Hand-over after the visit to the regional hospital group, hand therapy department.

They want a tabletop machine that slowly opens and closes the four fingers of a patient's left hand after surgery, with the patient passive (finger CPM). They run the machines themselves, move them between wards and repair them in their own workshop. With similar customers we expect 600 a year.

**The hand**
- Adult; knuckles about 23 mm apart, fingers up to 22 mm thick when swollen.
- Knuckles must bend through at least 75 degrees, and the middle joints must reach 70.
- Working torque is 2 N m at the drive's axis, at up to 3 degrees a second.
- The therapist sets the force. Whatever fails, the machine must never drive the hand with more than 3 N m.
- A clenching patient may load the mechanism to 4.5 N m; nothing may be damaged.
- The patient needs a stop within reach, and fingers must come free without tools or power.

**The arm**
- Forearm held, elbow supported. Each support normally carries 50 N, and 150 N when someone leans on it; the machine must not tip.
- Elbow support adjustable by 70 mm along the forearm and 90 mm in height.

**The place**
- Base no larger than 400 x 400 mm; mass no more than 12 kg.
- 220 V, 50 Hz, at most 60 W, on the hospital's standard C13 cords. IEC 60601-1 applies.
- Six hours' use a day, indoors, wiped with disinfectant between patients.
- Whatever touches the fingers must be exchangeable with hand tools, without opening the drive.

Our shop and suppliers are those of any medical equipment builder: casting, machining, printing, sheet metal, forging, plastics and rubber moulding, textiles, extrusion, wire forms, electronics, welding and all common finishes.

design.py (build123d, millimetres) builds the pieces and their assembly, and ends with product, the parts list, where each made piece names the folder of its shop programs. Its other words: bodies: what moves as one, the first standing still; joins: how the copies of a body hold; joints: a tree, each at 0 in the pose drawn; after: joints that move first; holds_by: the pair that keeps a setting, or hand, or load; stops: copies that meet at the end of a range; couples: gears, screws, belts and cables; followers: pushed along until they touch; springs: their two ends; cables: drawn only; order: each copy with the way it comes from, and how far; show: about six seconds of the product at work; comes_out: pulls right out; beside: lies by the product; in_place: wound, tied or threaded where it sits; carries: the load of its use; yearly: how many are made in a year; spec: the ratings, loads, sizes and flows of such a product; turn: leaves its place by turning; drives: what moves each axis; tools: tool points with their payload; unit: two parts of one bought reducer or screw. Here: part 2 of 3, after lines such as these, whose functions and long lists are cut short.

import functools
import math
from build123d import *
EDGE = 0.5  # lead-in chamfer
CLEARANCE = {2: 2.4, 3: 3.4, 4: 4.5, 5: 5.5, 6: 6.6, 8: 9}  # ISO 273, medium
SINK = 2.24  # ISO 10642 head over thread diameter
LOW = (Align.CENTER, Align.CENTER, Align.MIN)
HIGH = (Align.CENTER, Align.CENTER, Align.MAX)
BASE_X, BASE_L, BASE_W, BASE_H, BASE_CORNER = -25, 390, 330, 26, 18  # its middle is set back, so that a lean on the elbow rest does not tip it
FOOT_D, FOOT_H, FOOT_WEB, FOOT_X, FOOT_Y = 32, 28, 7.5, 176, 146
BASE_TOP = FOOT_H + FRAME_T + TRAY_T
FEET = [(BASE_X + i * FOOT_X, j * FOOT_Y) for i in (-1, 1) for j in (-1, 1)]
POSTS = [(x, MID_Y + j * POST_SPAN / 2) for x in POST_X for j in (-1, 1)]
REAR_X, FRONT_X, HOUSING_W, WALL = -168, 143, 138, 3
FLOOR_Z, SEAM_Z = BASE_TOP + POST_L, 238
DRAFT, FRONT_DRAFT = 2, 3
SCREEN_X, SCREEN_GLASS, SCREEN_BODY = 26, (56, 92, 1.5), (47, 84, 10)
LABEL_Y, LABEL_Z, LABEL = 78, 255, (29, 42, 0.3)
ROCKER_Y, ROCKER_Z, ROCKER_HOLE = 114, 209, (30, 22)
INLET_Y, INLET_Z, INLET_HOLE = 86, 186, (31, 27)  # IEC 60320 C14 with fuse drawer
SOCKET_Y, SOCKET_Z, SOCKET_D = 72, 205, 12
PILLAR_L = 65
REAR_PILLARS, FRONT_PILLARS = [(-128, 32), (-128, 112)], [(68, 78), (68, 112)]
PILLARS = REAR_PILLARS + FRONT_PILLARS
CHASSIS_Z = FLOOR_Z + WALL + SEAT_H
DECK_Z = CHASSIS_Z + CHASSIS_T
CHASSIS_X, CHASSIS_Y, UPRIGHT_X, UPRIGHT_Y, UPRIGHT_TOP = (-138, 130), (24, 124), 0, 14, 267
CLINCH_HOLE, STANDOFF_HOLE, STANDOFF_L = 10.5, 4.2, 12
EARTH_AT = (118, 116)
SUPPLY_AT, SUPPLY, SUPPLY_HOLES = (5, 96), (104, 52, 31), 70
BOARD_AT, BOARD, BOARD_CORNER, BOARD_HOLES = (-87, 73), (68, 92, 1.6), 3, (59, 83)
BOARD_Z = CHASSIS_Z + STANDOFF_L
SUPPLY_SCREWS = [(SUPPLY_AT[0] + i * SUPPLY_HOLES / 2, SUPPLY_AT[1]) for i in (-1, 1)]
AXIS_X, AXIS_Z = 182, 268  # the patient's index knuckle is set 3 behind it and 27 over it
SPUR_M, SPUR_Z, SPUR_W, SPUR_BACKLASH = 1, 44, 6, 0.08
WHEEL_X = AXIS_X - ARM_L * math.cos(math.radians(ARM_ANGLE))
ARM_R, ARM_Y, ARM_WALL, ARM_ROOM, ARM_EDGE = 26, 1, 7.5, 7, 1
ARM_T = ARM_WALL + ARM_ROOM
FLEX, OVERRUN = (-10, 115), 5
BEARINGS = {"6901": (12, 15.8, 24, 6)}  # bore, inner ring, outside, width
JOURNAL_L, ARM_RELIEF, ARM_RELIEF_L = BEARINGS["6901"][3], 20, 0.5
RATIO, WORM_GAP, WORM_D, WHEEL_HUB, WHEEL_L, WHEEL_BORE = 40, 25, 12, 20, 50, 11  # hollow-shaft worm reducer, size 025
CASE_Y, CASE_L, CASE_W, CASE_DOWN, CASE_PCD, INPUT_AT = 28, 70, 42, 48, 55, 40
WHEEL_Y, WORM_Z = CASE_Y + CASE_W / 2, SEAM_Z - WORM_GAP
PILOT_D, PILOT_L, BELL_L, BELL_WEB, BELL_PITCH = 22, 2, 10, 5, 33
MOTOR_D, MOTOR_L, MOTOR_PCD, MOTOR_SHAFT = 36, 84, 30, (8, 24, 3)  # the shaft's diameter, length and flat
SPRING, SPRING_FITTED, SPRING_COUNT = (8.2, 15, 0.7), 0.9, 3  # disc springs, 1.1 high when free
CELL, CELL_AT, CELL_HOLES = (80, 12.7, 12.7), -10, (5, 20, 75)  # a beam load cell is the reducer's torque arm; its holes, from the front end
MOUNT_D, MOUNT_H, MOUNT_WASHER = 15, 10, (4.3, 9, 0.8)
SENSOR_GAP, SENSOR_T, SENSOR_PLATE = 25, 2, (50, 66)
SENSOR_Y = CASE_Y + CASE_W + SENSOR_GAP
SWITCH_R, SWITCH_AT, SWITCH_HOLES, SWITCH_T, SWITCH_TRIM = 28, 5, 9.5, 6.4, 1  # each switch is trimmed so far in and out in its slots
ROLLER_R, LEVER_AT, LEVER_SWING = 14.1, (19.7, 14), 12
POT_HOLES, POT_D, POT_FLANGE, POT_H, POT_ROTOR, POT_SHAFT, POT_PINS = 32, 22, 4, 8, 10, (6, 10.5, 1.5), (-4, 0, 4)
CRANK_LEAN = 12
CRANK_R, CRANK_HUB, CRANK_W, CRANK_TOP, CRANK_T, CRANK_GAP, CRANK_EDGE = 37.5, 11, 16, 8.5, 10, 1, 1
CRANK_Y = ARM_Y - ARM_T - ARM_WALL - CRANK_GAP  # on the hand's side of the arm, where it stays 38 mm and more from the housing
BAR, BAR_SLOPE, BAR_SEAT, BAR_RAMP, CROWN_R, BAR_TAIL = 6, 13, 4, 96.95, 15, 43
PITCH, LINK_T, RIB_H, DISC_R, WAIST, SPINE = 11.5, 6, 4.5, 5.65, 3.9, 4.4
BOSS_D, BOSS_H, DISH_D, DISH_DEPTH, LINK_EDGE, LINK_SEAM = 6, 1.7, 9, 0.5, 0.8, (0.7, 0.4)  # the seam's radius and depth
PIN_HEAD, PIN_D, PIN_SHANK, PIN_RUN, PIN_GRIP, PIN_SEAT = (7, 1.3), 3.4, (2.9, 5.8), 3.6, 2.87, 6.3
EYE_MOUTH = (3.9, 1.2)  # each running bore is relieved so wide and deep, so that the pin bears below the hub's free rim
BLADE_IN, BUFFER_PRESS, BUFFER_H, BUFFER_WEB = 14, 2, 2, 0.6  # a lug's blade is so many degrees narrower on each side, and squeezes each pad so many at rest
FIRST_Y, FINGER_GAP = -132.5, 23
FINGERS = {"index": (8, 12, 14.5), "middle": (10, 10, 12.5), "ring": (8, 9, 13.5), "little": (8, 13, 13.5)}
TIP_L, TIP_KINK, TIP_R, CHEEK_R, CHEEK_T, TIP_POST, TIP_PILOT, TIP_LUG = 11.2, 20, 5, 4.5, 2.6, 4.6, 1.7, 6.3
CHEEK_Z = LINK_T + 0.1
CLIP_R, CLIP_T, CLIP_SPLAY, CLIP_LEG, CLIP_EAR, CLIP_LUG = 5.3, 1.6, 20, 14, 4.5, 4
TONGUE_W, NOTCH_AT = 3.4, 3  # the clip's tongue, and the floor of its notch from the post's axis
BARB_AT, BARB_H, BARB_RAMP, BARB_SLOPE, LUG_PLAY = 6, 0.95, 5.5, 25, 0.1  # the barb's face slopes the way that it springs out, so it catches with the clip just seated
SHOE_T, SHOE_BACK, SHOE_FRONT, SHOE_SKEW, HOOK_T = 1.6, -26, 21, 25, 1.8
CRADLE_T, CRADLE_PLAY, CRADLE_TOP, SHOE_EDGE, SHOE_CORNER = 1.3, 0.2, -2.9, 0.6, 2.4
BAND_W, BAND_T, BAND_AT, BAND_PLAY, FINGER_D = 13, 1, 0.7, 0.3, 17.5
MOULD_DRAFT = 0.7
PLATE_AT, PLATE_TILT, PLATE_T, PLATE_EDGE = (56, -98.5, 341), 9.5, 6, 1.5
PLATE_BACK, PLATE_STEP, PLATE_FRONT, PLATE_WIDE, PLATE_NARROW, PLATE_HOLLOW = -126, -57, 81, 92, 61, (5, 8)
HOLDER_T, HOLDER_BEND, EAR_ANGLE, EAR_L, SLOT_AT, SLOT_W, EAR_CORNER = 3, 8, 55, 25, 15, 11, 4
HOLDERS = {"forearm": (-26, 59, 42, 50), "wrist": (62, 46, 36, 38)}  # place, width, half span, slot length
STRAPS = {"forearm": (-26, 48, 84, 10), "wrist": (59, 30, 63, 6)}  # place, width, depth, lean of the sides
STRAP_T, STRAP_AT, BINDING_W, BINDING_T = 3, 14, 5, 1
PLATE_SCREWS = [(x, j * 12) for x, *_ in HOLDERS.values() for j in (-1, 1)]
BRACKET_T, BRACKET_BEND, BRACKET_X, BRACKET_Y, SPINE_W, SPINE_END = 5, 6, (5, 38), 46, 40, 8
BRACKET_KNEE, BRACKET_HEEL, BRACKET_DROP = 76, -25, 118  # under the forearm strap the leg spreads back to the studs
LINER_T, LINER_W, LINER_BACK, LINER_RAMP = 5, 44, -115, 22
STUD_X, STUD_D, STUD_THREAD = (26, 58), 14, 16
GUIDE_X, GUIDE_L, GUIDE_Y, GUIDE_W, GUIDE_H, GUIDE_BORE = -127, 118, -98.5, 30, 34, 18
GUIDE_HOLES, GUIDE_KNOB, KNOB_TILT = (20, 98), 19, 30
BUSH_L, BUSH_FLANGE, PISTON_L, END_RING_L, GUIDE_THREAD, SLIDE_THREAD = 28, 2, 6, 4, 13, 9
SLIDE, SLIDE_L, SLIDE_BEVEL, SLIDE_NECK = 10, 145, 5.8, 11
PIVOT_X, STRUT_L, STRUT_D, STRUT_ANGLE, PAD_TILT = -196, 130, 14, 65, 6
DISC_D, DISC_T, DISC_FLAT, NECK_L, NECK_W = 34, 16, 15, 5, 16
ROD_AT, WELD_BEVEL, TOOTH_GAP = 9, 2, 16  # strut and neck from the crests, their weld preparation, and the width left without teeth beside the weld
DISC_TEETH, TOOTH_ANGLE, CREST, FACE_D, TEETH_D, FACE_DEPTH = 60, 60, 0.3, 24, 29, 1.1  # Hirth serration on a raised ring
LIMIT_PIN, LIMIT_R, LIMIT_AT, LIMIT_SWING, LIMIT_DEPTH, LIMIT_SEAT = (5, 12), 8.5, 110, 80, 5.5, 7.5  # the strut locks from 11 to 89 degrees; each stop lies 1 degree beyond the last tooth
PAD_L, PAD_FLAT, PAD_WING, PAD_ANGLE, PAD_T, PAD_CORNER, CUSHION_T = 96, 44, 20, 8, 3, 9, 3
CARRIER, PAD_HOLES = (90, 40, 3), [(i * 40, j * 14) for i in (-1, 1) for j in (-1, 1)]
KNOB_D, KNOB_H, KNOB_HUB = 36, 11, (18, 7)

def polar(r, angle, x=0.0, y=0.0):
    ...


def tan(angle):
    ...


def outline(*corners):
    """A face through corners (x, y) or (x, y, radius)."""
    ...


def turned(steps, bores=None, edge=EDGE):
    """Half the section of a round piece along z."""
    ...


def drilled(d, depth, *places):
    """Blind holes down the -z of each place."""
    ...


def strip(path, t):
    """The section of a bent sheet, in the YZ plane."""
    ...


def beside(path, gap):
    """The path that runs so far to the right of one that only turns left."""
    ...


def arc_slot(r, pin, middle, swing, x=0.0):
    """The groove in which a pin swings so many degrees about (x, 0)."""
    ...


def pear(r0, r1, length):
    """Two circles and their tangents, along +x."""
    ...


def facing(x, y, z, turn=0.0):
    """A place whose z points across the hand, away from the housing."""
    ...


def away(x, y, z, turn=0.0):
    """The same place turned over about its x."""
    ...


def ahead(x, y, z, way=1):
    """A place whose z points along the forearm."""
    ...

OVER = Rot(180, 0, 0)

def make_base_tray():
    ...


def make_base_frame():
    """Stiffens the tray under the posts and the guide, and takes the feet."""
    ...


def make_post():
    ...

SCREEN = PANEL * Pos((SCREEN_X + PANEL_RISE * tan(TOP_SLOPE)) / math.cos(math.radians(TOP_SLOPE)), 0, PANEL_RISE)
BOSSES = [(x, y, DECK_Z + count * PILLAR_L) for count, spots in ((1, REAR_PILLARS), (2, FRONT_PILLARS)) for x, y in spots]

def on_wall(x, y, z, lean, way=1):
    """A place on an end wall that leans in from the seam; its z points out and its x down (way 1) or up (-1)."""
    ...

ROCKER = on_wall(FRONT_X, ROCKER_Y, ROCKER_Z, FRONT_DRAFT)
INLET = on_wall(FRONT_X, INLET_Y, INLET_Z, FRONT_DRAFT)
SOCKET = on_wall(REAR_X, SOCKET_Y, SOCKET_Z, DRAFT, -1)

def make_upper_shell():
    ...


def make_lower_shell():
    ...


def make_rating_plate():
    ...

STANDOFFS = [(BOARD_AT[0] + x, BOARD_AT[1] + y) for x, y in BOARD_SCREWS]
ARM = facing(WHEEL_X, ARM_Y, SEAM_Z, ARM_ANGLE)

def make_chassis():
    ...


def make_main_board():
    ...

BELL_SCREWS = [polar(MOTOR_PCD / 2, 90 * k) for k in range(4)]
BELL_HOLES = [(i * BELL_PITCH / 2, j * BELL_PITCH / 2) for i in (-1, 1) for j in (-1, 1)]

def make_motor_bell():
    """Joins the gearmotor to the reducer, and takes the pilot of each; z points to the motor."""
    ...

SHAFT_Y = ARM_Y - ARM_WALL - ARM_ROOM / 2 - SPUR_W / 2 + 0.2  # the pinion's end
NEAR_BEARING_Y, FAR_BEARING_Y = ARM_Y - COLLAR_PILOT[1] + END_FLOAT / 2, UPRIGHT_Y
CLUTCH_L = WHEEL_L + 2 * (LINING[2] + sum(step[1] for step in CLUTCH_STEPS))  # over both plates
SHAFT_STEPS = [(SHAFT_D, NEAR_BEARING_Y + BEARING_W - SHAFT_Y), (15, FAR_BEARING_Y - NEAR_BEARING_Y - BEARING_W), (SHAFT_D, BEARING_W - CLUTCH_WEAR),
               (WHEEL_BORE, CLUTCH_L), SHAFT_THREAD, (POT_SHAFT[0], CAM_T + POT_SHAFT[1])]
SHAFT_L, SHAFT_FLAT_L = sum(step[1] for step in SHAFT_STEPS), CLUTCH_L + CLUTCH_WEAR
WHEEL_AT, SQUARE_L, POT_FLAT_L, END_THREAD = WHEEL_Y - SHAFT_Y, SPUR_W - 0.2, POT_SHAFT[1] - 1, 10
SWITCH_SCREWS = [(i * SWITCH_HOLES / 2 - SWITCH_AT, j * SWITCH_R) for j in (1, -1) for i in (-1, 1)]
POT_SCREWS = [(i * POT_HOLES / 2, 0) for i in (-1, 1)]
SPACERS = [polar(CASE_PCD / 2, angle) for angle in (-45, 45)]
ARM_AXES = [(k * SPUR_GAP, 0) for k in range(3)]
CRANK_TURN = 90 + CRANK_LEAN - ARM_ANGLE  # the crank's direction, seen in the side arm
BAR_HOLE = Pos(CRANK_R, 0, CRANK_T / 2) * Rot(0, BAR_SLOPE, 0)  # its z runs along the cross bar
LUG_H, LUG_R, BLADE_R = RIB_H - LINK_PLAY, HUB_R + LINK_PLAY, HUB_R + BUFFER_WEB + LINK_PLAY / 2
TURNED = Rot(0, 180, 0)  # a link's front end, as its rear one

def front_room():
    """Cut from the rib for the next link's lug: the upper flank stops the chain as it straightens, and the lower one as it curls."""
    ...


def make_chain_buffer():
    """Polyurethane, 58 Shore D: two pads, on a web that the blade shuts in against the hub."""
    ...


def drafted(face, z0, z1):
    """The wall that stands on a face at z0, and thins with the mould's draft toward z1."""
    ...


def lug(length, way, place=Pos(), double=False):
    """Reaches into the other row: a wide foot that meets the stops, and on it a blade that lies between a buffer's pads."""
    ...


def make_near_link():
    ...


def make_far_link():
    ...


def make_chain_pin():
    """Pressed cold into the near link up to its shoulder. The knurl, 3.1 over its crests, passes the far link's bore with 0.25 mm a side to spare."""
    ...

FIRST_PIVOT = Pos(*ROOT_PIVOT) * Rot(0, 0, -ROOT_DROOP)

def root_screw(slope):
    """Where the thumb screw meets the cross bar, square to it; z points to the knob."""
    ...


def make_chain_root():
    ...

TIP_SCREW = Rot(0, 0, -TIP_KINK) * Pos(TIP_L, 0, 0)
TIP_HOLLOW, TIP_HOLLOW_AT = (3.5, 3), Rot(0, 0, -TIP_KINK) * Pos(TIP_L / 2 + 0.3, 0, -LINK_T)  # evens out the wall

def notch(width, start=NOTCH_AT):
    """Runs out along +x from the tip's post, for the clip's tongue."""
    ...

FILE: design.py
def make_chain_tip():
    """The last link of the far row; the clip sits on its post, and is keyed by the notch in its nose."""
    shoulder = outline((0, 0), (TIP_L, 0), (TIP_LUG + 0.6, SPINE, 1), (0, SPINE))  # carries the lug
    body = (Rot(0, 0, -TIP_KINK) * pear(DISC_R, TIP_R, TIP_L) + shoulder).face()
    with BuildSketch() as far:
        add(body)
        add([TURNED * front_room(), TIP_SCREW * notch(TONGUE_W - LUG_PLAY)], mode=Mode.SUBTRACT)
    with BuildPart() as tip:
        extrude(Pos(0, 0, -RIB_H) * body, LINK_T - RIB_H, dir=(0, 0, -1))
        fillet(tip.edges().group_by(Axis.Z)[0], LINK_EDGE)
        add([drafted(far.sketch, -RIB_H, 0), *lug(TIP_LUG, 1)])
        with Locations(TIP_SCREW):
            Cone(TIP_POST / 2, TIP_POST / 2 - 0.05, CHEEK_Z, align=LOW)
            Hole(TIP_PILOT / 2)
        Hole(PIN_RUN / 2)
        drilled(*EYE_MOUTH, Pos())
        drilled(*TIP_HOLLOW, TIP_HOLLOW_AT * OVER)
    return tip.part


def make_tip_cheek():
    """Sits over the last link's boss and closes the fork."""
    with BuildPart() as cheek:
        extrude(pear(DISC_R, CHEEK_R, TIP_L), CHEEK_T)
        fillet(cheek.edges().group_by(Axis.Z)[-1], 1)
        Cylinder(BOSS_D / 2, CHEEK_T + 0.8, align=LOW)
        fillet(cheek.edges().group_by(Axis.Z)[-1], 0.6)
        drilled(BOSS_D + 0.2, BOSS_H + 0.1, OVER)
        extrude(Pos(TIP_L, 0) * notch(TONGUE_W + 2 * LUG_PLAY), CHEEK_T, mode=Mode.SUBTRACT)
        with Locations((TIP_L, 0)):
            Hole(CLEARANCE[2] / 2)
    return cheek.part


def on_leg(side, along, out):
    """A point of the clip's front (1) or back (-1) leg, measured along it and out from its inside face."""
    x, y = polar(along, 90 - CLIP_SPLAY, *polar(CLIP_R + out, -CLIP_SPLAY))
    return side * x, y


BARB_Y = on_leg(1, BARB_AT, CLIP_T)[1]
BARB_X = on_leg(1, BARB_AT, CLIP_T)[0] + BARB_H
HOOK_X, HOOK_Y = BARB_X + 0.2, BARB_Y + 0.1


def on_barb(side, x, up=0.0):
    """A point so far over the sloping face of a barb."""
    return side * x, BARB_Y + up - (x + BARB_H - BARB_X) * tan(BARB_SLOPE)


def clip_outline(barbs):
    """A U round the tip, with an ear on each leg to pinch it by."""
    with BuildSketch() as sketch:
        with BuildLine():
            for out in (0, CLIP_T):
                ThreePointArc(on_leg(-1, 0, out), (0, -CLIP_R - out), on_leg(1, 0, out))
            for side in (-1, 1):
                barb = [on_leg(side, BARB_AT, CLIP_T), on_barb(side, BARB_X), on_barb(side, BARB_X, -0.5), on_leg(side, BARB_AT - BARB_RAMP, CLIP_T)] * barbs
                Polyline(on_leg(side, 0, 0), on_leg(side, CLIP_LEG - 0.6, 0), on_leg(side, CLIP_LEG, 0.6), on_leg(side, CLIP_LEG + 1, CLIP_EAR),
                         on_leg(side, CLIP_LEG - 0.5, CLIP_EAR), on_leg(side, CLIP_LEG - 2, CLIP_T), *barb, on_leg(side, 0, CLIP_T))
        make_face()
    return sketch.sketch.face()


def make_finger_clip():
    """Its tongue keys it to tip and cheek; the lip behind its back leg keeps the shoe from sliding off sideways."""
    with BuildPart() as clip:
        extrude(Pos(0, 0, CHEEK_Z) * clip_outline(True), CHEEK_Z + LINK_T, dir=(0, 0, -1), taper=MOULD_DRAFT)
        with BuildSketch(Plane.XY.offset(CHEEK_Z)):
            add([clip_outline(False), outline(on_leg(-1, 3, 0.5), on_leg(-1, 9, 0.5), on_leg(-1, 8.5, 3.2), on_leg(-1, 5, 3.2))])
        extrude(amount=CHEEK_T, dir=(0, 0, 1))
        with BuildSketch(Plane.XY.offset(CHEEK_Z)):
            Circle(CLIP_LUG)
        extrude(amount=2 * LUG_PLAY - CHEEK_Z, taper=MOULD_DRAFT)
        tongue = Rot(0, 0, -90) * notch(TONGUE_W, NOTCH_AT + LUG_PLAY)
        add(drafted(tongue, CHEEK_Z, -LUG_H))
        extrude(Pos(0, 0, CHEEK_Z) * tongue, CHEEK_T)
        Hole(TIP_POST / 2 + LUG_PLAY)
    return clip.part


CRADLE_R = CLIP_R + CLIP_T + CRADLE_PLAY
SHOE_TOP = -CRADLE_R - CRADLE_T - BAND_PLAY - BAND_T


def on_shoe(along, up):
    """A point measured along the finger and up from the shoe's top face."""
    return polar(along, -SHOE_SKEW, *polar(SHOE_TOP + up, 90 - SHOE_SKEW))


def make_finger_shoe():
    """The band passes between the sole and the cradle. The clip beds in the cradle with its barbs under the two hooks, so it cannot rock."""
    sole = lambda x: SHOE_TOP / math.cos(math.radians(SHOE_SKEW)) - x * tan(SHOE_SKEW)
    plate = outline(on_shoe(SHOE_BACK, 0), on_shoe(SHOE_BACK, -SHOE_T), on_shoe(SHOE_FRONT, -SHOE_T), on_shoe(SHOE_FRONT, 0))
    nose, rake, back = on_leg(1, BARB_AT, CLIP_T)[0] + 0.3, 2.6, HOOK_X + HOOK_T
    catch = lambda s, x: on_barb(s, x, HOOK_Y - BARB_Y)
    hook = lambda s: outline((s * HOOK_X, sole(s * HOOK_X) - 0.5), catch(s, HOOK_X), catch(s, nose), (s * (nose + rake * tan(CLIP_SPLAY + 10)), HOOK_Y + rake),
                             (s * back, HOOK_Y + rake, SHOE_EDGE), (s * (back + 1), sole(s * (back + 1)) - 0.5))
    edge = BAND_AT + BAND_W / 2 + BAND_PLAY
    rib = outline(on_shoe(edge, -0.5), on_shoe(edge + 1.5, -0.5), on_shoe(edge + 1.5, -SHOE_TOP), on_shoe(edge, -SHOE_TOP))  # props the cradle, and keeps the band in place
    web = outline(on_shoe(edge, -0.5), (HOOK_X, sole(HOOK_X) - 0.5), (HOOK_X, CRADLE_TOP), on_shoe(edge, -SHOE_TOP))
    with BuildSketch() as cradle:
        Circle(CRADLE_R + CRADLE_T)
        with Locations((0, CRADLE_TOP)):
            Rectangle(2 * HOOK_X + HOOK_T, 2 * CRADLE_T)
            Rectangle(4 * HOOK_X, 2 * CRADLE_R, align=(Align.CENTER, Align.MIN), mode=Mode.SUBTRACT)
        Circle(CRADLE_R, mode=Mode.SUBTRACT)
    with BuildSketch() as side:
        add([plate, rib, cradle.sketch, hook(1), hook(-1)])
    with BuildPart() as shoe:
        add(drafted(side.sketch, CHEEK_Z, -LINK_T))
        with BuildSketch(Plane.XY.offset(CHEEK_Z)):
            add([plate, rib, web, cradle.sketch, hook(1), outline((HOOK_X, 0), (nose - 0.05, 1.5), (nose - 0.05, HOOK_Y), (HOOK_X, HOOK_Y))])
        extrude(amount=CHEEK_T, dir=(0, 0, 1))
        corners = [Vector(*on_shoe(end, -SHOE_T / 2), z) for end in (SHOE_BACK, SHOE_FRONT) for z in (-LINK_T, CHEEK_Z + CHEEK_T)]
        fillet([min(shoe.edges(), key=lambda e: (e.center() - corner).length) for corner in corners], SHOE_CORNER)
    return shoe.part


def band_path():
    """Under the finger, through the shoe and round again: the ends lap by 29 mm, and by 19 on a swollen finger of 22 mm."""
    top, half, r = BAND_T / 2, (CHEEK_Z + CHEEK_T + LINK_T) / 2 + 1, FINGER_D / 2 + BAND_T / 2
    bottom, lap = -SHOE_T - FINGER_D - BAND_T / 2, BAND_T + 0.1
    outer = [(-r - 2, bottom - lap), (r + 2 + lap, bottom - lap, r - 2 + lap), (half + lap, top)]
    (_, _), corner, (y, z) = beside(outer, -lap)
    start = (y + (corner[0] - y) * (z + SHOE_T) / (z - corner[1]), -SHOE_T)
    return [start, corner, (-r - 2, bottom, r - 2), (-half, top, 1.5), (*outer[2], 1.5), outer[1], (-3, bottom - lap)]


def make_finger_band():
    with BuildPart() as band:
        extrude(strip(band_path(), BAND_T), BAND_W / 2, both=True)
    return band.part


# ---------------------------------------------------------------- Forearm plate

PLATE = Pos(*PLATE_AT) * Rot(0, PLATE_TILT, 0)


def hollow(x, half, depth, way):
    """The arc that is cut back into an end of the plate, for the elbow's crook or the back of the hand."""
    r = (half ** 2 + depth ** 2) / (2 * depth)
    return Pos(x + way * (r - depth), 0) * Rot(0, 0, 90) * Face(Wire.make_circle(r))


WRIST_HOLLOW = hollow(PLATE_FRONT, PLATE_NARROW / 2, PLATE_HOLLOW[1], 1)


def plate_outline():
    wide, narrow = PLATE_WIDE / 2, PLATE_NARROW / 2
    with BuildSketch() as sketch:
        add(outline((PLATE_BACK, -wide), (PLATE_STEP, -wide, 5), (PLATE_STEP, -narrow, 6), (PLATE_FRONT, -narrow),
                    (PLATE_FRONT, narrow), (PLATE_STEP, narrow, 6), (PLATE_STEP, wide, 5), (PLATE_BACK, wide)))
        add([hollow(PLATE_BACK, wide, PLATE_HOLLOW[0], -1), WRIST_HOLLOW], mode=Mode.SUBTRACT)
        fillet([v for v in sketch.vertices() if v.X < PLATE_BACK + 1], 7)
        fillet([v for v in sketch.vertices() if v.X > PLATE_FRONT - 1], 3)
    return sketch.sketch.face()


def make_forearm_plate():
    with BuildPart() as plate:
        extrude(plate_outline(), PLATE_T, dir=(0, 0, -1))
        fillet(plate.edges().group_by(Axis.Z)[0] + plate.edges().group_by(Axis.Z)[-1], PLATE_EDGE)
        with Locations(*PLATE_SCREWS):
            Hole(CLEARANCE[4] / 2)
    return plate.part


def holder_path(which):
    half, r = HOLDERS[which][2], HOLDER_BEND + HOLDER_T / 2
    y, z = polar(EAR_L, -EAR_ANGLE, half, HOLDER_T / 2)
    return [(-y, z), (-half, HOLDER_T / 2, r), (half, HOLDER_T / 2, r), (y, z)]


def strap_holder(which):
    x, width, half, slot = HOLDERS[which]
    with BuildPart() as holder:
        extrude(strip(holder_path(which), HOLDER_T), width / 2, both=True)
        fillet([e for e in holder.edges().filter_by(GeomType.LINE) if abs(e.length - HOLDER_T) < 0.01], EAR_CORNER)
        for side in (-1, 1):
            with BuildSketch(Plane(Pos(0, side * half, HOLDER_T / 2) * Rot(-side * EAR_ANGLE, 0, 0))):
                with Locations((0, side * SLOT_AT)):
                    RectangleRounded(slot, SLOT_W, 1.5)
            extrude(amount=HOLDER_T, both=True, mode=Mode.SUBTRACT)
        with Locations(*[(0, y, HOLDER_T) for at, y in PLATE_SCREWS if at == x]):
            CounterSinkHole(CLEARANCE[4] / 2, 4 * SINK / 2, HOLDER_T, 90)
    return holder.part


def make_forearm_holder():
    with BuildPart() as holder:
        add(strap_holder("forearm"))
    return holder.part


def make_wrist_holder():
    x, width, half, _ = HOLDERS["wrist"]
    with BuildPart() as holder:
        add(strap_holder("wrist"))
        extrude(hollow(width / 2, half - 5.5, x + width / 2 - PLATE_FRONT + PLATE_HOLLOW[1], 1), HOLDER_T, dir=(0, 0, 1), mode=Mode.SUBTRACT)
    return holder.part


def strap_path(which):
    """From under the arm up through a slot, over the holder, down through the other and round again; hook and loop close the whole lap."""
    half, (_, _, depth, lean) = HOLDERS[which][2], STRAPS[which]
    lift = (HOLDER_T + STRAP_T) / 2
    top = (half + lift * tan(EAR_ANGLE / 2), HOLDER_T / 2 + lift)
    y, z = polar(STRAP_AT, -EAR_ANGLE, half, HOLDER_T / 2)
    side = lambda level, out=0.0: (y + (level - z) * tan(lean) + out / math.cos(math.radians(lean)), level)
    slot = polar(lift / math.sin(math.radians(90 + lean - EAR_ANGLE)), 90 - lean, y, z)
    over, r, lap = HOLDER_BEND + HOLDER_T + STRAP_T / 2, (side(-depth)[0] - 2) / tan(45 - lean / 2), STRAP_T + 0.1
    mirrored = lambda p: (-p[0], *p[1:])
    return [(0, lap - depth), (*side(lap - depth), r - lap), (*slot, 2 * STRAP_T), (*top, over), mirrored((*top, over)), mirrored((*slot, 2 * STRAP_T)),
            mirrored((*side(-depth), r)), (*side(-depth, lap), r), side(z - 12, lap)]


def binding_path(which):
    """On the strap's outside, from where the hook tape ends."""
    path = strap_path(which)
    start = polar(2, 90 - STRAPS[which][3], *beside(path, -STRAP_T - 0.1)[-1])
    return beside([start, *path[2:]], (STRAP_T + BINDING_T) / 2)


def make_forearm_strap():
    with BuildPart() as strap:
        extrude(strip(strap_path("forearm"), STRAP_T), STRAPS["forearm"][1] / 2, both=True)
    return strap.part


def make_wrist_strap():
    with BuildPart() as strap:
        extrude(strip(strap_path("wrist"), STRAP_T), STRAPS["wrist"][1] / 2, both=True)
    return strap.part


def make_forearm_binding():
    with BuildPart() as binding:
        extrude(strip(binding_path("forearm"), BINDING_T), BINDING_W / 2, both=True)
    return binding.part


def make_wrist_binding():
    with BuildPart() as binding:
        extrude(strip(binding_path("wrist"), BINDING_T), BINDING_W / 2, both=True)
    return binding.part


BRACKET_PATH = [(-SPINE_W / 2, -PLATE_T - BRACKET_T / 2), (BRACKET_Y - BRACKET_T / 2, -PLATE_T - BRACKET_T / 2, BRACKET_BEND + BRACKET_T / 2), (BRACKET_Y - BRACKET_T / 2, -BRACKET_DROP)]
SPINE_X = (PLATE_SCREWS[0][0] - SPINE_END, PLATE_SCREWS[-1][0] + SPINE_END)
STUD_Y = PLATE_AT[1] + BRACKET_Y
STUD_STEPS = [(STUD_D, UPRIGHT_Y - STUD_Y)]


def make_forearm_bracket():
    """A spine under the plate, and a leg that goes down between the straps to the two studs."""
    (x0, x1), (left, right), half = SPINE_X, BRACKET_X, SPINE_W / 2
    with BuildPart() as bracket:
        extrude(strip(BRACKET_PATH, BRACKET_T), x1, both=True)
        extrude(outline((x0, -half, 6), (x1, -half, 6), (x1, half, 6), (right, half, 6), (right, BRACKET_Y), (left, BRACKET_Y), (left, half, 6), (x0, half, 6)),
                BRACKET_DROP, dir=(0, 0, -1), mode=Mode.INTERSECT)
        with BuildSketch(Plane.XZ.offset(-BRACKET_Y)):
            add(outline((right, -BRACKET_DROP), (right, -BRACKET_KNEE), (left, -BRACKET_KNEE), (BRACKET_HEEL, 22 - BRACKET_DROP, 8), (BRACKET_HEEL, -BRACKET_DROP, 8)))
        extrude(amount=BRACKET_T)
        fillet(bracket.edges().filter_by(Axis.Y).group_by(Axis.Z)[0].sort_by(Axis.X)[-1], 8)
        drilled(4, BRACKET_T, *(Pos(x, y, -PLATE_T) for x, y in PLATE_SCREWS))
        drilled(CLEARANCE[6], BRACKET_T, *(PLATE.inverse() * away(x, STUD_Y, SEAM_Z) for x in STUD_X))
    return bracket.part


LINER_HIGH, LINER_LOW = -PLATE_T - LINER_T / 2, -PLATE_T - BRACKET_T - LINER_T / 2
LINER_PATH = [(LINER_BACK, LINER_HIGH), (SPINE_X[0] - 3 - LINER_RAMP, LINER_HIGH, 2 * LINER_T), (SPINE_X[0] - 3, LINER_LOW, 2 * LINER_T), (SPINE_X[1] + 2, LINER_LOW)]


def make_plate_liner():
    """Pads the plate's underside, and covers the spine and its screws; y runs toward the hand."""
    with BuildPart() as liner:
        extrude(strip(LINER_PATH, LINER_T), LINER_W / 2, both=True)
    return liner.part


def make_bracket_stud():
    with BuildPart() as stud:
        revolve(turned(STUD_STEPS), Axis.Z)
        drilled(6, STUD_THREAD, OVER, Pos(0, 0, STUD_STEPS[0][1]))
    return stud.part


# ---------------------------------------------------------------- Elbow rest

KNOB_SEAT = Pos(GUIDE_KNOB, 0, GUIDE_H) * Rot(90 - KNOB_TILT, 0, 0)


def make_guide():
    with BuildPart() as guide:
        with BuildSketch(Plane.YZ):
            Rectangle(GUIDE_W, GUIDE_H, align=(Align.CENTER, Align.MIN))
            with Locations((0, GUIDE_H)):
                Circle(GUIDE_W / 2)
                Circle(GUIDE_BORE / 2, mode=Mode.SUBTRACT)
        extrude(amount=GUIDE_L)
        drilled(6, GUIDE_THREAD, *(Pos(x, 0, 0) * OVER for x in GUIDE_HOLES))
        drilled(6, GUIDE_W / 2, KNOB_SEAT * Pos(0, 0, GUIDE_W / 2))
    return guide.part


BUSH_STEPS = [(GUIDE_BORE + 4, BUSH_FLANGE), (GUIDE_BORE + 0.09, BUSH_L)]
BUSH_SQUARE = SLIDE + 0.2  # as broached; pressing the bush in closes it by 0.1


def make_guide_bush():
    with BuildPart() as bush:
        revolve(turned(BUSH_STEPS), Axis.Z)
        Box(BUSH_SQUARE, BUSH_SQUARE, BUSH_FLANGE + BUSH_L, align=LOW, mode=Mode.SUBTRACT)
        drilled(CLEARANCE[6], GUIDE_BORE, Rot(0, 0, 270 - KNOB_TILT) * ahead(GUIDE_BORE, 0, BUSH_FLANGE + GUIDE_KNOB))
    return bush.part


RING_STEPS, RING_BORE = [(GUIDE_BORE + 0.06, END_RING_L)], [(13, END_RING_L)]


def make_end_ring():
    with BuildPart() as ring:
        revolve(turned(RING_STEPS, RING_BORE, 0.4), Axis.Z)
    return ring.part


PISTON_STEPS = [(GUIDE_BORE - 0.15, PISTON_L)]


def make_slide_piston():
    """Steadies the bar's end in the guide, and stops it both ways."""
    with BuildPart() as piston:
        revolve(turned(PISTON_STEPS), Axis.Z)
        with Locations((0, 0, PISTON_L)):
            CounterSinkHole(CLEARANCE[5] / 2, 5 * SINK / 2, PISTON_L, 90)
    return piston.part


NECK_PIN, NECK_HOLE = (4, CARRIER[2]), (4.2, CARRIER[2] + 0.5)  # locate the welds


def make_slide_bar():
    """The knob bears on the bevel and wedges the bar into the far corner of the bush."""
    with BuildPart() as bar:
        Box(SLIDE_L, SLIDE, SLIDE, align=(Align.MIN, Align.CENTER, Align.CENTER))
        split(bisect_by=Plane(Rot(90 - KNOB_TILT, 0, 0)).offset(SLIDE_BEVEL), keep=Keep.BOTTOM)
        drilled(*NECK_HOLE, Pos(SLIDE_NECK, 0, SLIDE / 2))
        drilled(5, SLIDE_THREAD, ahead(SLIDE_L, 0, 0))
    return bar.part


NECK_DOWEL = (NECK_PIN[0], 2 * NECK_L)


def make_disc_neck():
    """The bevelled end is welded flush to the disc, and the square one with 3 mm fillets: 26.4 N m is 62 MPa in the block, 83 and 70 in the welds."""
    with BuildPart() as neck:
        Box(NECK_W, SLIDE, NECK_L, align=LOW)
        chamfer(neck.edges().group_by(Axis.Z)[-1], WELD_BEVEL)
        Hole(NECK_DOWEL[0] / 2)
    return neck.part


def strut_line():
    (d, pin), r, length = NECK_PIN, STRUT_D / 2, STRUT_L - 2 * (DISC_FLAT - NECK_PIN[1])
    end = [(d / 2 - EDGE, 0), (d / 2, EDGE), (d / 2, pin), (r - WELD_BEVEL, pin), (r, pin + WELD_BEVEL)]
    return end + [(radius, length - z) for radius, z in end[::-1]]


def make_strut():
    """The welds fill the bevels: 26.4 N m is 98 MPa in the bar and 132 in a flush weld. A bead may stand 2.5 mm proud before it meets the other disc."""
    with BuildPart() as strut:
        revolve(Plane.XZ * outline((0, 0), *strut_line(), (0, strut_line()[-1][1])), Axis.Z)
    return strut.part


DISC_STEPS, DISC_EDGE, DISC_BORE = [(TEETH_D, FACE_DEPTH), (DISC_D, DISC_T - FACE_DEPTH)], 0.5, 8.2
DISC_PITCH, ON_FLAT = 360 / DISC_TEETH, ahead(DISC_FLAT, 0, ROD_AT)
FIRST_GROOVE = (DISC_PITCH / 2 - STRUT_ANGLE - 90) % DISC_PITCH / 2


def groove_root(r, angle=0.0):
    """A point on the root line of a groove; the line aims at the middle of the pitch plane."""
    return Vector(*polar(r, FIRST_GROOVE + angle), CREST + r * tan(DISC_PITCH / 4) / tan(TOOTH_ANGLE / 2))


def joint_disc(bore):
    """z = 0 is the crest of the teeth; the strut or neck is welded to the flat on +x. All teeth lie inside that flat, and none within 3 mm of the weld."""
    inner, outer, half = groove_root(FACE_D / 2 - 1), groove_root(TEETH_D / 2 + 1), 2 * tan(TOOTH_ANGLE / 2)
    groove = Solid.extrude(Pos(inner) * Rot(0, 0, FIRST_GROOVE) * (Plane.YZ * outline((0, 0), (-half, -2), (half, -2))), outer - inner)
    with BuildPart() as disc:
        revolve(turned(DISC_STEPS, edge=DISC_EDGE), Axis.Z)
        Hole(bore / 2)
        drilled(FACE_D, FACE_DEPTH, OVER)
        Box(DISC_D / 2, TOOTH_GAP, FACE_DEPTH, align=(Align.MIN, Align.CENTER, Align.MIN), mode=Mode.SUBTRACT)
        split(bisect_by=Plane.YZ.offset(DISC_FLAT), keep=Keep.BOTTOM)
        drilled(*NECK_HOLE, ON_FLAT)
        for first in (0, 1):
            add([Rot(0, 0, k * DISC_PITCH) * groove for k in range(first, DISC_TEETH, 2)], mode=Mode.SUBTRACT)
    return disc.part


def make_plain_disc():
    with BuildPart() as disc:
        add(joint_disc(DISC_BORE))
        drilled(LIMIT_PIN[0], LIMIT_SEAT, Pos(*polar(LIMIT_R, LIMIT_AT)) * OVER)
    return disc.part


def make_tapped_disc():
    with BuildPart() as disc:
        add(joint_disc(8))
        extrude(arc_slot(LIMIT_R, LIMIT_PIN[0], LIMIT_AT, LIMIT_SWING), LIMIT_DEPTH, dir=(0, 0, 1), mode=Mode.SUBTRACT)
    return disc.part


def make_pad_carrier():
    with BuildPart() as carrier:
        with BuildSketch():
            RectangleRounded(CARRIER[0], CARRIER[1], 6)
        extrude(amount=CARRIER[2])
        Hole(NECK_PIN[0] / 2 + 0.1)
        with Locations(*PAD_HOLES):
            Hole(CLEARANCE[3] / 2)
    return carrier.part


def trough_path(level, radius):
    """The pad's middle line, at a level above the plate's underside."""
    half = PAD_FLAT / 2 - level * tan(PAD_ANGLE / 2)
    y, z = polar(PAD_WING - level * tan(PAD_ANGLE / 2), PAD_ANGLE, half, level)
    return [(-y, z), (-half, level, radius), (half, level, radius), (y, z)]


PAD_PATH, CUSHION_PATH = trough_path(PAD_T / 2, 3 + PAD_T / 2), trough_path(PAD_T + CUSHION_T / 2, 3 + CUSHION_T / 2)


def make_pad_plate():
    with BuildPart() as plate:
        extrude(strip(PAD_PATH, PAD_T), PAD_L / 2, both=True)
        fillet([e for e in plate.edges().filter_by(GeomType.LINE) if abs(e.length - PAD_T) < 0.01 and abs(e.center().Y) > PAD_FLAT / 2 + 5], PAD_CORNER)
        with Locations(*PAD_HOLES):
            Hole(1.5)
    return plate.part


def make_pad_cushion():
    with BuildPart() as cushion:
        extrude(strip(CUSHION_PATH, CUSHION_T), PAD_L / 2, both=True)
        fillet([e for e in cushion.edges().filter_by(GeomType.LINE) if abs(e.length - CUSHION_T) < 0.01 and abs(e.center().Y) > PAD_FLAT / 2 + 5], PAD_CORNER)
    return cushion.part


# ---------------------------------------------------------------- Bought parts

HEADS = {"ISO4762": {2: (3.8, 1.5), 3: (5.5, 2.5), 4: (7, 3), 8: (13, 6)}, "ISO7380": {3: (5.7, 2), 4: (7.6, 2.5), 5: (9.5, 3), 6: (10.5, 4)},
         "ISO10642": {3: (3 * SINK, 2), 4: (4 * SINK, 2.5), 5: (5 * SINK, 3)}, "ISO4026": {4: (4, 2)}}  # head and key


@functools.cache
def make_screw(standard, d, length):
    (head, key), r, tip = HEADS[standard][d], d / 2, min(0.12 * d, 0.6)
    top, crown = {"ISO4762": (d, [(r, 0), (head / 2, 0), (head / 2, 0.9 * d), (head / 2 - 0.1 * d, d)]),
                  "ISO7380": (0.55 * d, [(r, 0), (head / 2, 0), (head / 2, 0.08 * d), (0.44 * head, 0.24 * d), (0.34 * head, 0.42 * d), (0.22 * head, 0.55 * d)]),
                  "ISO10642": (0, [(r, r - head / 2), (head / 2, 0)]), "ISO4026": (0, [(r, 0)])}[standard]
    with BuildPart() as screw:
        revolve(Plane.XZ * outline((0, -length), (r - tip, -length), (r, tip - length), *crown, (0, top)), Axis.Z)
        with BuildSketch(Plane.XY.offset(top)):
            RegularPolygon(key / 2, 6, major_radius=False)
        extrude(amount=-0.42 * d, mode=Mode.SUBTRACT)
    return screw.part


def make_tip_screw():
    with BuildPart() as screw:
        revolve(Plane.XZ * outline((0, -9.5), (0.2, -9.5), (1.1, -7.74), (1.1, 0), (2.1, 0), (2.1, 1.06), (1.4, 1.83), (0, 1.83)), Axis.Z)
        with Locations((0, 0, 1.83)):
            for turn in (0, 90):
                Box(2.2, 0.5, 2, rotation=(0, 0, turn), mode=Mode.SUBTRACT)
    return screw.part


@functools.cache
def make_ring(bore, outside, width, z=0.0):
    """Washers, inserts and stand-offs."""
    with BuildPart() as ring:
        with Locations((0, 0, z)):
            Cylinder(outside / 2, width, align=LOW)
        Hole(bore / 2)
    return ring.part


def make_bearing(name):
    bore, race, outside, width = BEARINGS[name]
    return make_round([(race, width)], [(bore, width)]), make_round([(outside, width)], [(race + 0.3, width)])


def make_dowel(size=(3, 8), edge=0.3):
    with BuildPart() as pin:
        revolve(turned([size], edge=edge), Axis.Z)
    return pin.part


def make_nut(d, flats, height):
    with BuildPart() as nut:
        with BuildSketch():
            RegularPolygon(flats / 2, 6, major_radius=False)
            Circle(d / 2, mode=Mode.SUBTRACT)
        extrude(amount=height)
    return nut.part


def make_spacer(length, stud, thread):
    """A hexagon spacer with an M4 stud on top."""
    with BuildPart() as spacer:
        with BuildSketch():
            RegularPolygon(3.5, 6, major_radius=False)
        extrude(amount=length)
        with Locations((0, 0, length)):
            Cylinder(2, stud, align=LOW)
        drilled(4, thread, OVER)
    return spacer.part


def make_round(steps, bores=None, z=0.0):
    """A bought round part."""
    with BuildPart() as part:
        revolve(Pos(0, 0, z) * turned(steps, bores, 0.3), Axis.Z)
    return part.part


def make_foot():
    with BuildPart() as foot:
        Cone(FOOT_D / 2 - 2, FOOT_D / 2, FOOT_H, align=LOW)
        fillet(foot.edges().sort_by(Axis.Z)[0], 2)
        Hole(CLEARANCE[4] / 2)
        drilled(13, FOOT_H - FOOT_WEB, OVER)
    return foot.part


def make_star_knob(d, length):
    hub, rise = KNOB_HUB
    with BuildPart() as knob:
        with BuildSketch(Plane.XY.offset(rise)):
            Circle(KNOB_D / 2)
            with PolarLocations(KNOB_D / 2 + 2.5, 6):
                Circle(6.8, mode=Mode.SUBTRACT)
        extrude(amount=KNOB_H - 1)
        chamfer(knob.edges().group_by(Axis.Z)[-1], 1.2)
        Cylinder(hub / 2, rise + KNOB_H, align=LOW)
        chamfer(knob.edges().group_by(Axis.Z)[-1], 0.8)
        revolve(Pos(0, 0, -length) * turned([(d, length + 1)]), Axis.Z)
    return knob.part


THUMB_STUD = 6

def make_root_knob():
    with BuildPart() as knob:
        with BuildSketch(Plane.XY.offset(1)):
            SlotOverall(15, 5.5)
        extrude(amount=3.2)
        fillet(knob.edges().group_by(Axis.Z)[-1], 1.2)
        Cylinder(3.4, 3, align=LOW)
        revolve(Pos(0, 0, -THUMB_STUD) * turned([(3, THUMB_STUD + 1)], edge=0.6), Axis.Z)
    return knob.part


def make_disc_spring():
    """As fitted, about its middle; the outer edge bears on -z."""
    (bore, outside, thickness), half, land = SPRING, SPRING_FITTED / 2, 0.4
    with BuildPart() as spring:
        revolve(Plane.XZ * outline((bore / 2, half), (bore / 2 + land, half), (outside / 2, thickness - half),
                                   (outside / 2, -half), (outside / 2 - land, -half), (bore / 2, half - thickness)), Axis.Z)
    return spring.part


def d_shaft(d, length, flat, play=0.0):
    """A shaft along z with a flat toward +x, or the hole for one."""
    with BuildPart() as shaft:
        Cylinder(d / 2 + play, length, align=LOW)
        split(bisect_by=Plane.YZ.offset(flat + play), keep=Keep.BOTTOM)
    return shaft.part


def make_gearmotor():
    """Planetary head, motor and encoder cap behind the face at z = 0."""
    with BuildPart() as motor:
        revolve(Pos(0, 0, -PILOT_L) * turned([(PILOT_D, PILOT_L), (MOTOR_D, 38), (MOTOR_D - 8, MOTOR_L - 50), (MOTOR_D - 10, 12)]), Axis.Z)
        drilled(MOTOR_SHAFT[0] + 0.1, 12, Pos(0, 0, -PILOT_L) * OVER)
        drilled(3, 7, *(Pos(x, y, 0) * OVER for x, y in BELL_SCREWS))
    return motor.part


def make_motor_shaft():
    d, length, flat = MOTOR_SHAFT
    with BuildPart() as shaft:
        add(Pos(0, 0, -length) * d_shaft(d, length, flat))
        with Locations((0, 0, -PILOT_L - 2)):
            Cylinder(d / 2, 13.9, align=LOW)
    return shaft.part


WHEEL_RIM, WORM_L = (2 * WORM_GAP - WORM_D - 0.2, 10), INPUT_AT + 25
KEYWAY = (4, 1.8)  # DIN 6885; it is left without a key
INPUT = ahead(-INPUT_AT, CASE_W / 2, -WORM_GAP, -1)  # the reducer's motor flange
CELL_SCREWS = [Pos(CELL_AT - x, CASE_W / 2, -CASE_DOWN) * OVER for x in CELL_HOLES[:2]]
CASE_TAPS = [*(INPUT * Pos(x, y) for x, y in BELL_HOLES), *CELL_SCREWS, *(away(x, CASE_W, z) for x, z in SPACERS)]


def make_reducer_case():
    """The origin is on the wheel's axis, in the near face."""
    side = CASE_L / 2
    with BuildPart() as case:
        extrude(Plane.XZ * outline((-side, -CASE_DOWN, 2), (side, -CASE_DOWN, 2), (side, side, 20), (-side, side, 20)), CASE_W, dir=(0, 1, 0))
        with Locations(INPUT):
            Box(CASE_W, CASE_W, INPUT_AT - side, align=HIGH)
            Cylinder(PILOT_D / 2, PILOT_L, align=LOW)
        drilled(WHEEL_HUB + 0.1, CASE_W, facing(0, 0, 0))
        drilled(WHEEL_RIM[0] + 1, WHEEL_RIM[1] + 0.2, facing(0, (CASE_W - WHEEL_RIM[1]) / 2 - 0.1, 0))
        drilled(WORM_D + 0.1, PILOT_L + WORM_L + 0.1, INPUT * Pos(0, 0, PILOT_L))
        drilled(4, 10, *CASE_TAPS)
    return case.part


def make_reducer_wheel():
    hub = (WHEEL_HUB, (WHEEL_L - WHEEL_RIM[1]) / 2)
    with BuildPart() as wheel:
        revolve(turned([hub, WHEEL_RIM, hub], [(WHEEL_BORE + 0.03, WHEEL_L)]), Axis.Z)
        Box(WHEEL_BORE / 2 + KEYWAY[1], KEYWAY[0], WHEEL_L, align=(Align.MIN, Align.CENTER, Align.MIN), mode=Mode.SUBTRACT)
    return wheel.part


def make_reducer_worm():
    d, length, flat = MOTOR_SHAFT
    with BuildPart() as worm:
        Cylinder(WORM_D / 2, WORM_L, align=HIGH)
        add(Pos(0, 0, BELL_L - length - 2) * d_shaft(d, length, flat, 0.015), mode=Mode.SUBTRACT)
    return worm.part


def make_load_cell():
    """The origin is the front end of its top face."""
    length, width, height = CELL
    with BuildPart() as cell:
        Box(length, width, height, align=(Align.MAX, Align.CENTER, Align.MAX))
        drilled(10, width, *(facing(i * 4 - length / 2, -width / 2, -height / 2) for i in (-1, 1)))
        drilled(CLEARANCE[4], height, *(Pos(-x, 0) for x in CELL_HOLES[:2]))
        drilled(4, height, Pos(-CELL_HOLES[2], 0))
    return cell.part


def make_rubber_mount():
    with BuildPart() as mount:
        revolve(turned([(MOUNT_D, MOUNT_H), (4, 10)], edge=0.3), Axis.Z)
        drilled(4, 4, OVER)
    return mount.part


def make_potentiometer():
    with BuildPart() as pot:
        with BuildSketch():
            SlotOverall(POT_HOLES + 8, 12)
        extrude(amount=POT_FLANGE)
        Cylinder(POT_D / 2, POT_H, align=LOW)
        Hole(POT_ROTOR / 2 + 0.05)
        with Locations(*POT_SCREWS):
            Hole(CLEARANCE[3] / 2)
        with Locations(*[(x, -8.5, POT_H) for x in POT_PINS]):
            Box(1.5, 0.5, 4, align=LOW)
    return pot.part


def make_pot_rotor():
    with BuildPart() as rotor:
        Cylinder(POT_ROTOR / 2, POT_H, align=LOW)
        add(d_shaft(*POT_SHAFT, 0.02), mode=Mode.SUBTRACT)
    return rotor.part


def make_limit_switch():
    """Subminiature switch with a terminal at each end; the origin is the cam's axis."""
    with BuildPart() as switch:
        with BuildSketch():
            with Locations((SWITCH_R - 2.5, SWITCH_AT)):
                Rectangle(10, 20)
            with Locations((SWITCH_R, SWITCH_AT)):
                Rectangle(0.6, 27)
            with Locations(*[(SWITCH_R, -x) for x, _ in SWITCH_SCREWS[:2]]):
                Circle(1.1, mode=Mode.SUBTRACT)
        extrude(amount=SWITCH_T)
    return switch.part


def make_switch_lever():
    x, y = LEVER_AT
    with BuildPart() as lever:
        with BuildSketch(Plane.XY.offset(1.2)):
            with Locations((ROLLER_R, 0)):
                Circle(2.4)
            with Locations(LEVER_AT):
                Circle(0.8)
            add(outline((ROLLER_R + 1, 0), (ROLLER_R + 1.5, 0), (x + 0.25, y), (x - 0.25, y)))
        extrude(amount=SWITCH_T - 2.4)
    return lever.part


def make_supply():
    length, width, height = SUPPLY
    with BuildPart() as supply:
        Box(length, width, height, align=LOW)
        with Locations(*[(i * length / 2, 0, height) for i in (-1, 1)]):
            Box(24, width, height, mode=Mode.SUBTRACT)
        with Locations(*[(i * (length / 2 - 6), 0, height / 2) for i in (-1, 1)]):
            Box(9, 20, 8, align=LOW)
        drilled(3, 5, *(Pos(i * SUPPLY_HOLES / 2, 0, 0) * OVER for i in (-1, 1)))
    return supply.part


def make_display():
    with BuildPart() as display:
        with BuildSketch():
            RectangleRounded(*SCREEN_GLASS[:2], 2)
        extrude(amount=-SCREEN_GLASS[2])
        with BuildSketch():
            RectangleRounded(*SCREEN_BODY[:2], 2)
        extrude(amount=-SCREEN_BODY[2])
    return display.part


def snap_in(hole, depth):
    """The body of a panel part with its bezel and two spring catches."""
    high, wide = hole
    with BuildPart() as body:
        Box(high, wide, depth, align=HIGH)
        with BuildSketch():
            RectangleRounded(high + 3, wide + 3, 1.5)
        extrude(amount=2)
        for side in (-1, 1):
            catch = outline((side * (wide / 2 - 0.5), -WALL - 0.05), (side * (wide / 2 + 0.65), -WALL - 0.05), (side * (wide / 2 - 0.5), -WALL - 9))
            extrude(Plane.YZ * catch, 4, both=True)
    return body.part


def make_switch_body():
    with BuildPart() as body:
        add(snap_in(ROCKER_HOLE, 17))
        with Locations((0, 0, 2)):
            Box(ROCKER_HOLE[0] - 5, ROCKER_HOLE[1] - 4, 4, align=HIGH, mode=Mode.SUBTRACT)
        with Locations(*[(x, y, -17) for x in (-6, 6) for y in (-5.5, 5.5)]):
            Box(0.8, 6.3, 8, align=HIGH)
    return body.part


def make_switch_rocker():
    half = ROCKER_HOLE[0] / 2 - 2.6
    with BuildPart() as rocker:
        extrude(Plane.XZ * outline((-half, -2), (half, -2), (half, 6), (0, 3), (-half, 2.4)), ROCKER_HOLE[1] / 2 - 2.1, both=True)
    return rocker.part


def c13_outline(play):
    """IEC 60320 C13 and C14."""
    x, y = 8 + play, 11.5 + play
    return Pos(-3, 0) * outline((x, -y), (x, y), (4 - x, y), (-x, y - 4), (-x, 4 - y), (4 - x, -y))


def make_inlet():
    with BuildPart() as inlet:
        add(snap_in(INLET_HOLE, 18))
        extrude(Pos(0, 0, 2) * c13_outline(0), 17, dir=(0, 0, -1), mode=Mode.SUBTRACT)
        with Locations((11, 0, 2)):
            Box(8, 22, 0.8, align=LOW)
        with Locations((-6, 0, -18), (0, -7, -18), (0, 7, -18)):
            Box(4.8, 0.8, 7, align=HIGH)
    return inlet.part


def make_cord_plug():
    with BuildPart() as plug:
        extrude(Pos(0, 0, 2) * c13_outline(0.03), 17, dir=(0, 0, -1))
        with BuildSketch(Plane.XY.offset(2)):
            with Locations((-3, 0)):
                RectangleRounded(17, 24, 3)
        extrude(amount=20)
        with Locations((-3, 0, 22)):
            Cone(7, 4.5, 18, align=LOW)
    return plug.part


def make_wall_plug():
    with BuildPart() as plug:
        Box(30, 34, 20, align=LOW)
        fillet(plug.edges().filter_by(Axis.X), 6)
        with Locations(*[ahead(15, y, z) for y, z in ((-9.5, 7), (9.5, 7), (0, 15))]):
            Cylinder(2, 19, align=LOW)
        with Locations(ahead(-15, 0, 10, -1)):
            Cone(7, 4.5, 16, align=LOW)
    return plug.part


def make_earth_lug():
    with BuildPart() as lug:
        with BuildSketch():
            Circle(4)
            Rectangle(10, 4, align=(Align.MIN, Align.CENTER))
            Circle(2.15, mode=Mode.SUBTRACT)
        extrude(amount=0.8)
        with Locations(ahead(6, 0, 2.2)):
            Cylinder(2.2, 7, align=LOW)
    return lug.part


# ---------------------------------------------------------------- Places

CASE = Pos(WHEEL_X, CASE_Y, SEAM_Z)
BELL = CASE * INPUT
LOAD_CELL = Pos(WHEEL_X + CELL_AT, WHEEL_Y, SEAM_Z - CASE_DOWN)
CRANK = facing(AXIS_X, CRANK_Y, AXIS_Z, 90 + CRANK_LEAN)
RAMP = CRANK * BAR_HOLE * Pos(0, 0, -BAR_SEAT)
TAIL = RAMP * Pos(-CROWN_R, 0, BAR_RAMP) * Rot(0, -2 * BAR_SLOPE, 0) * Pos(CROWN_R, 0, 0)
SENSORS = facing(WHEEL_X, SENSOR_Y + SENSOR_T, SEAM_Z)
SWITCHES = [SENSORS * Pos(0, 0, SENSOR_T) * Rot(0, 0, 90), SENSORS * Pos(0, 0, SENSOR_T + SWITCH_T) * Rot(0, 0, -90) * OVER]
IDLER_TURN = 180 / SPUR_Z - CRANK_TURN
WHEEL_SHAFT = away(WHEEL_X, SHAFT_Y, SEAM_Z, 90 + CRANK_LEAN)
HUB_ENDS = [WHEEL_SHAFT * Pos(0, 0, WHEEL_AT) * side * Pos(0, 0, WHEEL_L / 2) for side in (OVER, Pos())]
SPRING_SEAT = WHEEL_SHAFT * Pos(0, 0, WHEEL_AT + CLUTCH_L / 2)
CAM = away(WHEEL_X, SHAFT_Y + SHAFT_L - SHAFT_STEPS[-1][1], SEAM_Z, sum(FLEX) / 2)  # at half travel the lobe points back, midway between the switches
KNOB_FACE = GUIDE_Y - ROD_AT + CREST  # the pitch plane of each pair of discs
SLIDE_Z = BASE_TOP + GUIDE_H
LOWER_PIVOT = (PIVOT_X, SLIDE_Z + SLIDE / 2 + NECK_L + DISC_FLAT)
UPPER_PIVOT = polar(STRUT_L, STRUT_ANGLE, *LOWER_PIVOT)
near_disc = lambda at, turn: facing(at[0], KNOB_FACE + CREST, at[1], turn)
far_disc = lambda at, turn: away(at[0], KNOB_FACE - CREST, at[1], turn)
PLAIN_DISCS = [far_disc(LOWER_PIVOT, -90), near_disc(UPPER_PIVOT, STRUT_ANGLE + 180)]
TAPPED_DISCS = [near_disc(LOWER_PIVOT, STRUT_ANGLE), far_disc(UPPER_PIVOT, 90 - PAD_TILT)]
PAD = Pos(UPPER_PIVOT[0], GUIDE_Y, UPPER_PIVOT[1]) * Rot(0, PAD_TILT, 0) * Pos(0, 0, DISC_FLAT + NECK_L)
GUIDE = Pos(GUIDE_X, GUIDE_Y, BASE_TOP)
NECKS = [Pos(PIVOT_X, GUIDE_Y, SLIDE_Z + SLIDE / 2), PAD * OVER]
SLIDE_END = PIVOT_X - SLIDE_NECK + SLIDE_L
HANDSET = ahead(-10, BASE_W / 2 + 13, 12)
WALL_PLUG = Pos(245, 250, 0) * Rot(0, 0, 120)


def chain(index, finger):
    """The places of one finger's root, screw, links (the tip last), buffers and clip; at is the root's distance along its leg of the bar."""
    pivots, curl, _ = FINGERS[finger]
    leg, slope = (RAMP, BAR_SLOPE) if index else (TAIL, -BAR_SLOPE)
    at = (leg.position.Y - FIRST_Y - index * FINGER_GAP) / math.cos(math.radians(slope))
    root = leg * Pos(0, 0, at) * Rot(0, -slope, 0) * Rot(0, 0, -90)
    links = [root * FIRST_PIVOT * Rot(0, 0, -curl)]
    for _ in range(pivots - 1):
        links.append(links[-1] * Pos(PITCH, 0, 0) * Rot(0, 0, -curl))
    return {"leg": leg, "at": at, "root": root, "screw": root * root_screw(slope), "links": links,
            "buffers": [link * room * Pos(0, 0, RIB_H - BUFFER_H if k % 2 else -RIB_H) for k, link in enumerate(links) for room in (Rot(0, 0, curl), TURNED)],
            "clip": links[-1] * TIP_SCREW * Rot(0, 0, 90)}


CHAINS = {finger: chain(i, finger) for i, finger in enumerate(FINGERS)}
EVERY = list(CHAINS.values())
BLACK, WHITE = [c for finger, c in CHAINS.items() if finger != "middle"], CHAINS["middle"]
PIVOTS = [link for c in EVERY for link in c["links"]]
CHEEK = Pos(0, 0, CHEEK_Z) * Rot(0, 0, -TIP_KINK)
BAND = Pos(*on_shoe(BAND_AT, 0), (CHEEK_Z + CHEEK_T - LINK_T) / 2) * Rot(0, 0, -SHOE_SKEW) * Rot(-90, 0, 0)

if __name__ == "__main__":
    button = lambda d, length: make_screw("ISO7380", d, length)
    cap_screw = lambda d, length: make_screw("ISO4762", d, length)
    sunk = lambda d, length: make_screw("ISO10642", d, length)
    foot, post, dowel, stud = make_foot(), make_post(), make_dowel(), make_bracket_stud()
    near_link, far_link, pin, root, tip, cheek = make_near_link(), make_far_link(), make_chain_pin(), make_chain_root(), make_chain_tip(), make_tip_cheek()
    buffer, clip, shoe, band, root_knob, tip_screw = make_chain_buffer(), make_finger_clip(), make_finger_shoe(), make_finger_band(), make_root_knob(), make_tip_screw()
    plain_disc, tapped_disc, neck, pivot_knob = make_plain_disc(), make_tapped_disc(), make_disc_neck(), make_star_knob(8, 25)
    clinch_nut, pillar, spacer, switch = make_round([(CLINCH_HOLE, 1.4), (12.7, 5.5)], [(8, 6.9)], -1.4), make_spacer(PILLAR_L, 6, 11), make_spacer(SENSOR_GAP, 6, 8), make_limit_switch()
    wheel_bearings = [away(WHEEL_X, y, SEAM_Z) for y in (NEAR_BEARING_Y, FAR_BEARING_Y)]
    arm_bearings = [ARM * Pos(x, 0, z) for x, _ in ARM_AXES[1:] for z in (ARM_WALL - JOURNAL_L, ARM_T)]
    shaft_ends = [WHEEL_SHAFT * Pos(0, 0, -0.2) * OVER, CRANK * Pos(0, 0, CRANK_T)]
    edges = {which: [PLATE * Pos(x + i * (width - BINDING_W) / 2, 0, 0) for i in (-1, 1)] for which, (x, width, *_) in STRAPS.items()}
    assembly = Compound(children=[
        Pos(0, 0, BASE_TOP) * make_base_tray(),  # Base tray-1
        Pos(0, 0, FOOT_H) * make_base_frame(),  # Base frame-1
        *[Pos(x, y, 0) * foot for x, y in FEET],  # Foot
        *[Pos(x, y, FOOT_H - FOOT_WEB) * OVER * button(4, 12) for x, y in FEET],  # Foot screw
        *[Pos(x, y, BASE_TOP) * post for x, y in POSTS],  # Post
        *[Pos(x, y, FOOT_H) * OVER * cap_screw(8, 20) for x, y in POSTS],  # Post screw
        make_lower_shell(),  # Lower shell-1
        make_upper_shell(),  # Upper shell-1
        SCREEN * make_display(),  # Display-1
        on_wall(FRONT_X, LABEL_Y, LABEL_Z, DRAFT) * make_rating_plate(),  # Rating plate-1
        ROCKER * make_switch_body(),  # Mains switch-1
        ROCKER * make_switch_rocker(),  # Switch rocker-1
        INLET * make_inlet(),  # Mains inlet-1
        INLET * make_cord_plug(),  # Cord plug-1
        WALL_PLUG * make_wall_plug(),  # Wall plug-1
        SOCKET * make_round([(SOCKET_D, 12), (15, 2)], [(4, 6), (8, 8)], -12),  # Stop socket-1
        SOCKET * Pos(0, 0, -WALL - 6) * make_nut(SOCKET_D, 18, 6),  # Socket nut-1
        SOCKET * make_round([(8, 8), (15, 9), (11, 14), (7, 8)], z=-6),  # Stop plug-1
        HANDSET * make_round([(8, 14), (24, 72)], [(4, 80), (16, 6)]),  # Stop handset-1
        HANDSET * make_round([(16, 10), (22, 6)], z=80),  # Stop button-1
        make_chassis(),  # Chassis-1
        *[Pos(x, y, DECK_Z) * clinch_nut for x, y in POSTS],  # Clinch nut
        *[Pos(x, y, DECK_Z) * pillar for x, y in PILLARS],  # Pillar
        *[Pos(x, y, DECK_Z + PILLAR_L) * pillar for x, y in FRONT_PILLARS],  # Pillar
        *[Pos(*boss) * OVER * make_ring(4, 5, 8, -8) for boss in BOSSES],  # Shell insert
        *[Pos(x, y, FLOOR_Z) * OVER * button(4, 16) for x, y in PILLARS],  # Shell screw
        Pos(*EARTH_AT, CHASSIS_Z) * make_round([(4, 12)]),  # Earth stud-1
        Pos(*EARTH_AT, DECK_Z) * Rot(0, 0, 180) * make_earth_lug(),  # Earth lug-1
        Pos(*EARTH_AT, DECK_Z + 0.8) * make_ring(4.3, 8, 0.5),  # Earth washer-1
        Pos(*EARTH_AT, DECK_Z + 1.3) * make_nut(4, 7, 3.2),  # Earth nut-1
        Pos(*SUPPLY_AT, DECK_Z) * make_supply(),  # Power supply-1
        *[Pos(x, y, CHASSIS_Z) * OVER * button(3, 6) for x, y in SUPPLY_SCREWS],  # Supply screw
        *[Pos(x, y, CHASSIS_Z) * make_ring(3, STANDOFF_HOLE, STANDOFF_L) for x, y in STANDOFFS],  # Standoff
        Pos(*BOARD_AT, BOARD_Z) * make_main_board(),  # Main board-1
        *[Pos(x, y, BOARD_Z + BOARD[2]) * button(3, 6) for x, y in STANDOFFS],  # Board screw
        CASE * make_reducer_case(),  # Reducer case-1
        WHEEL_SHAFT * Pos(0, 0, WHEEL_AT - WHEEL_L / 2) * make_reducer_wheel(),  # Reducer wheel-1
        BELL * make_reducer_worm(),  # Reducer worm-1
        BELL * make_motor_bell(),  # Motor bell-1
        *[BELL * Pos(x, y, BELL_L) * cap_screw(4, 16) for x, y in BELL_HOLES],  # Bell screw
        BELL * Pos(0, 0, BELL_L) * make_gearmotor(),  # Gearmotor-1
        BELL * Pos(0, 0, BELL_L) * make_motor_shaft(),  # Gearmotor shaft-1
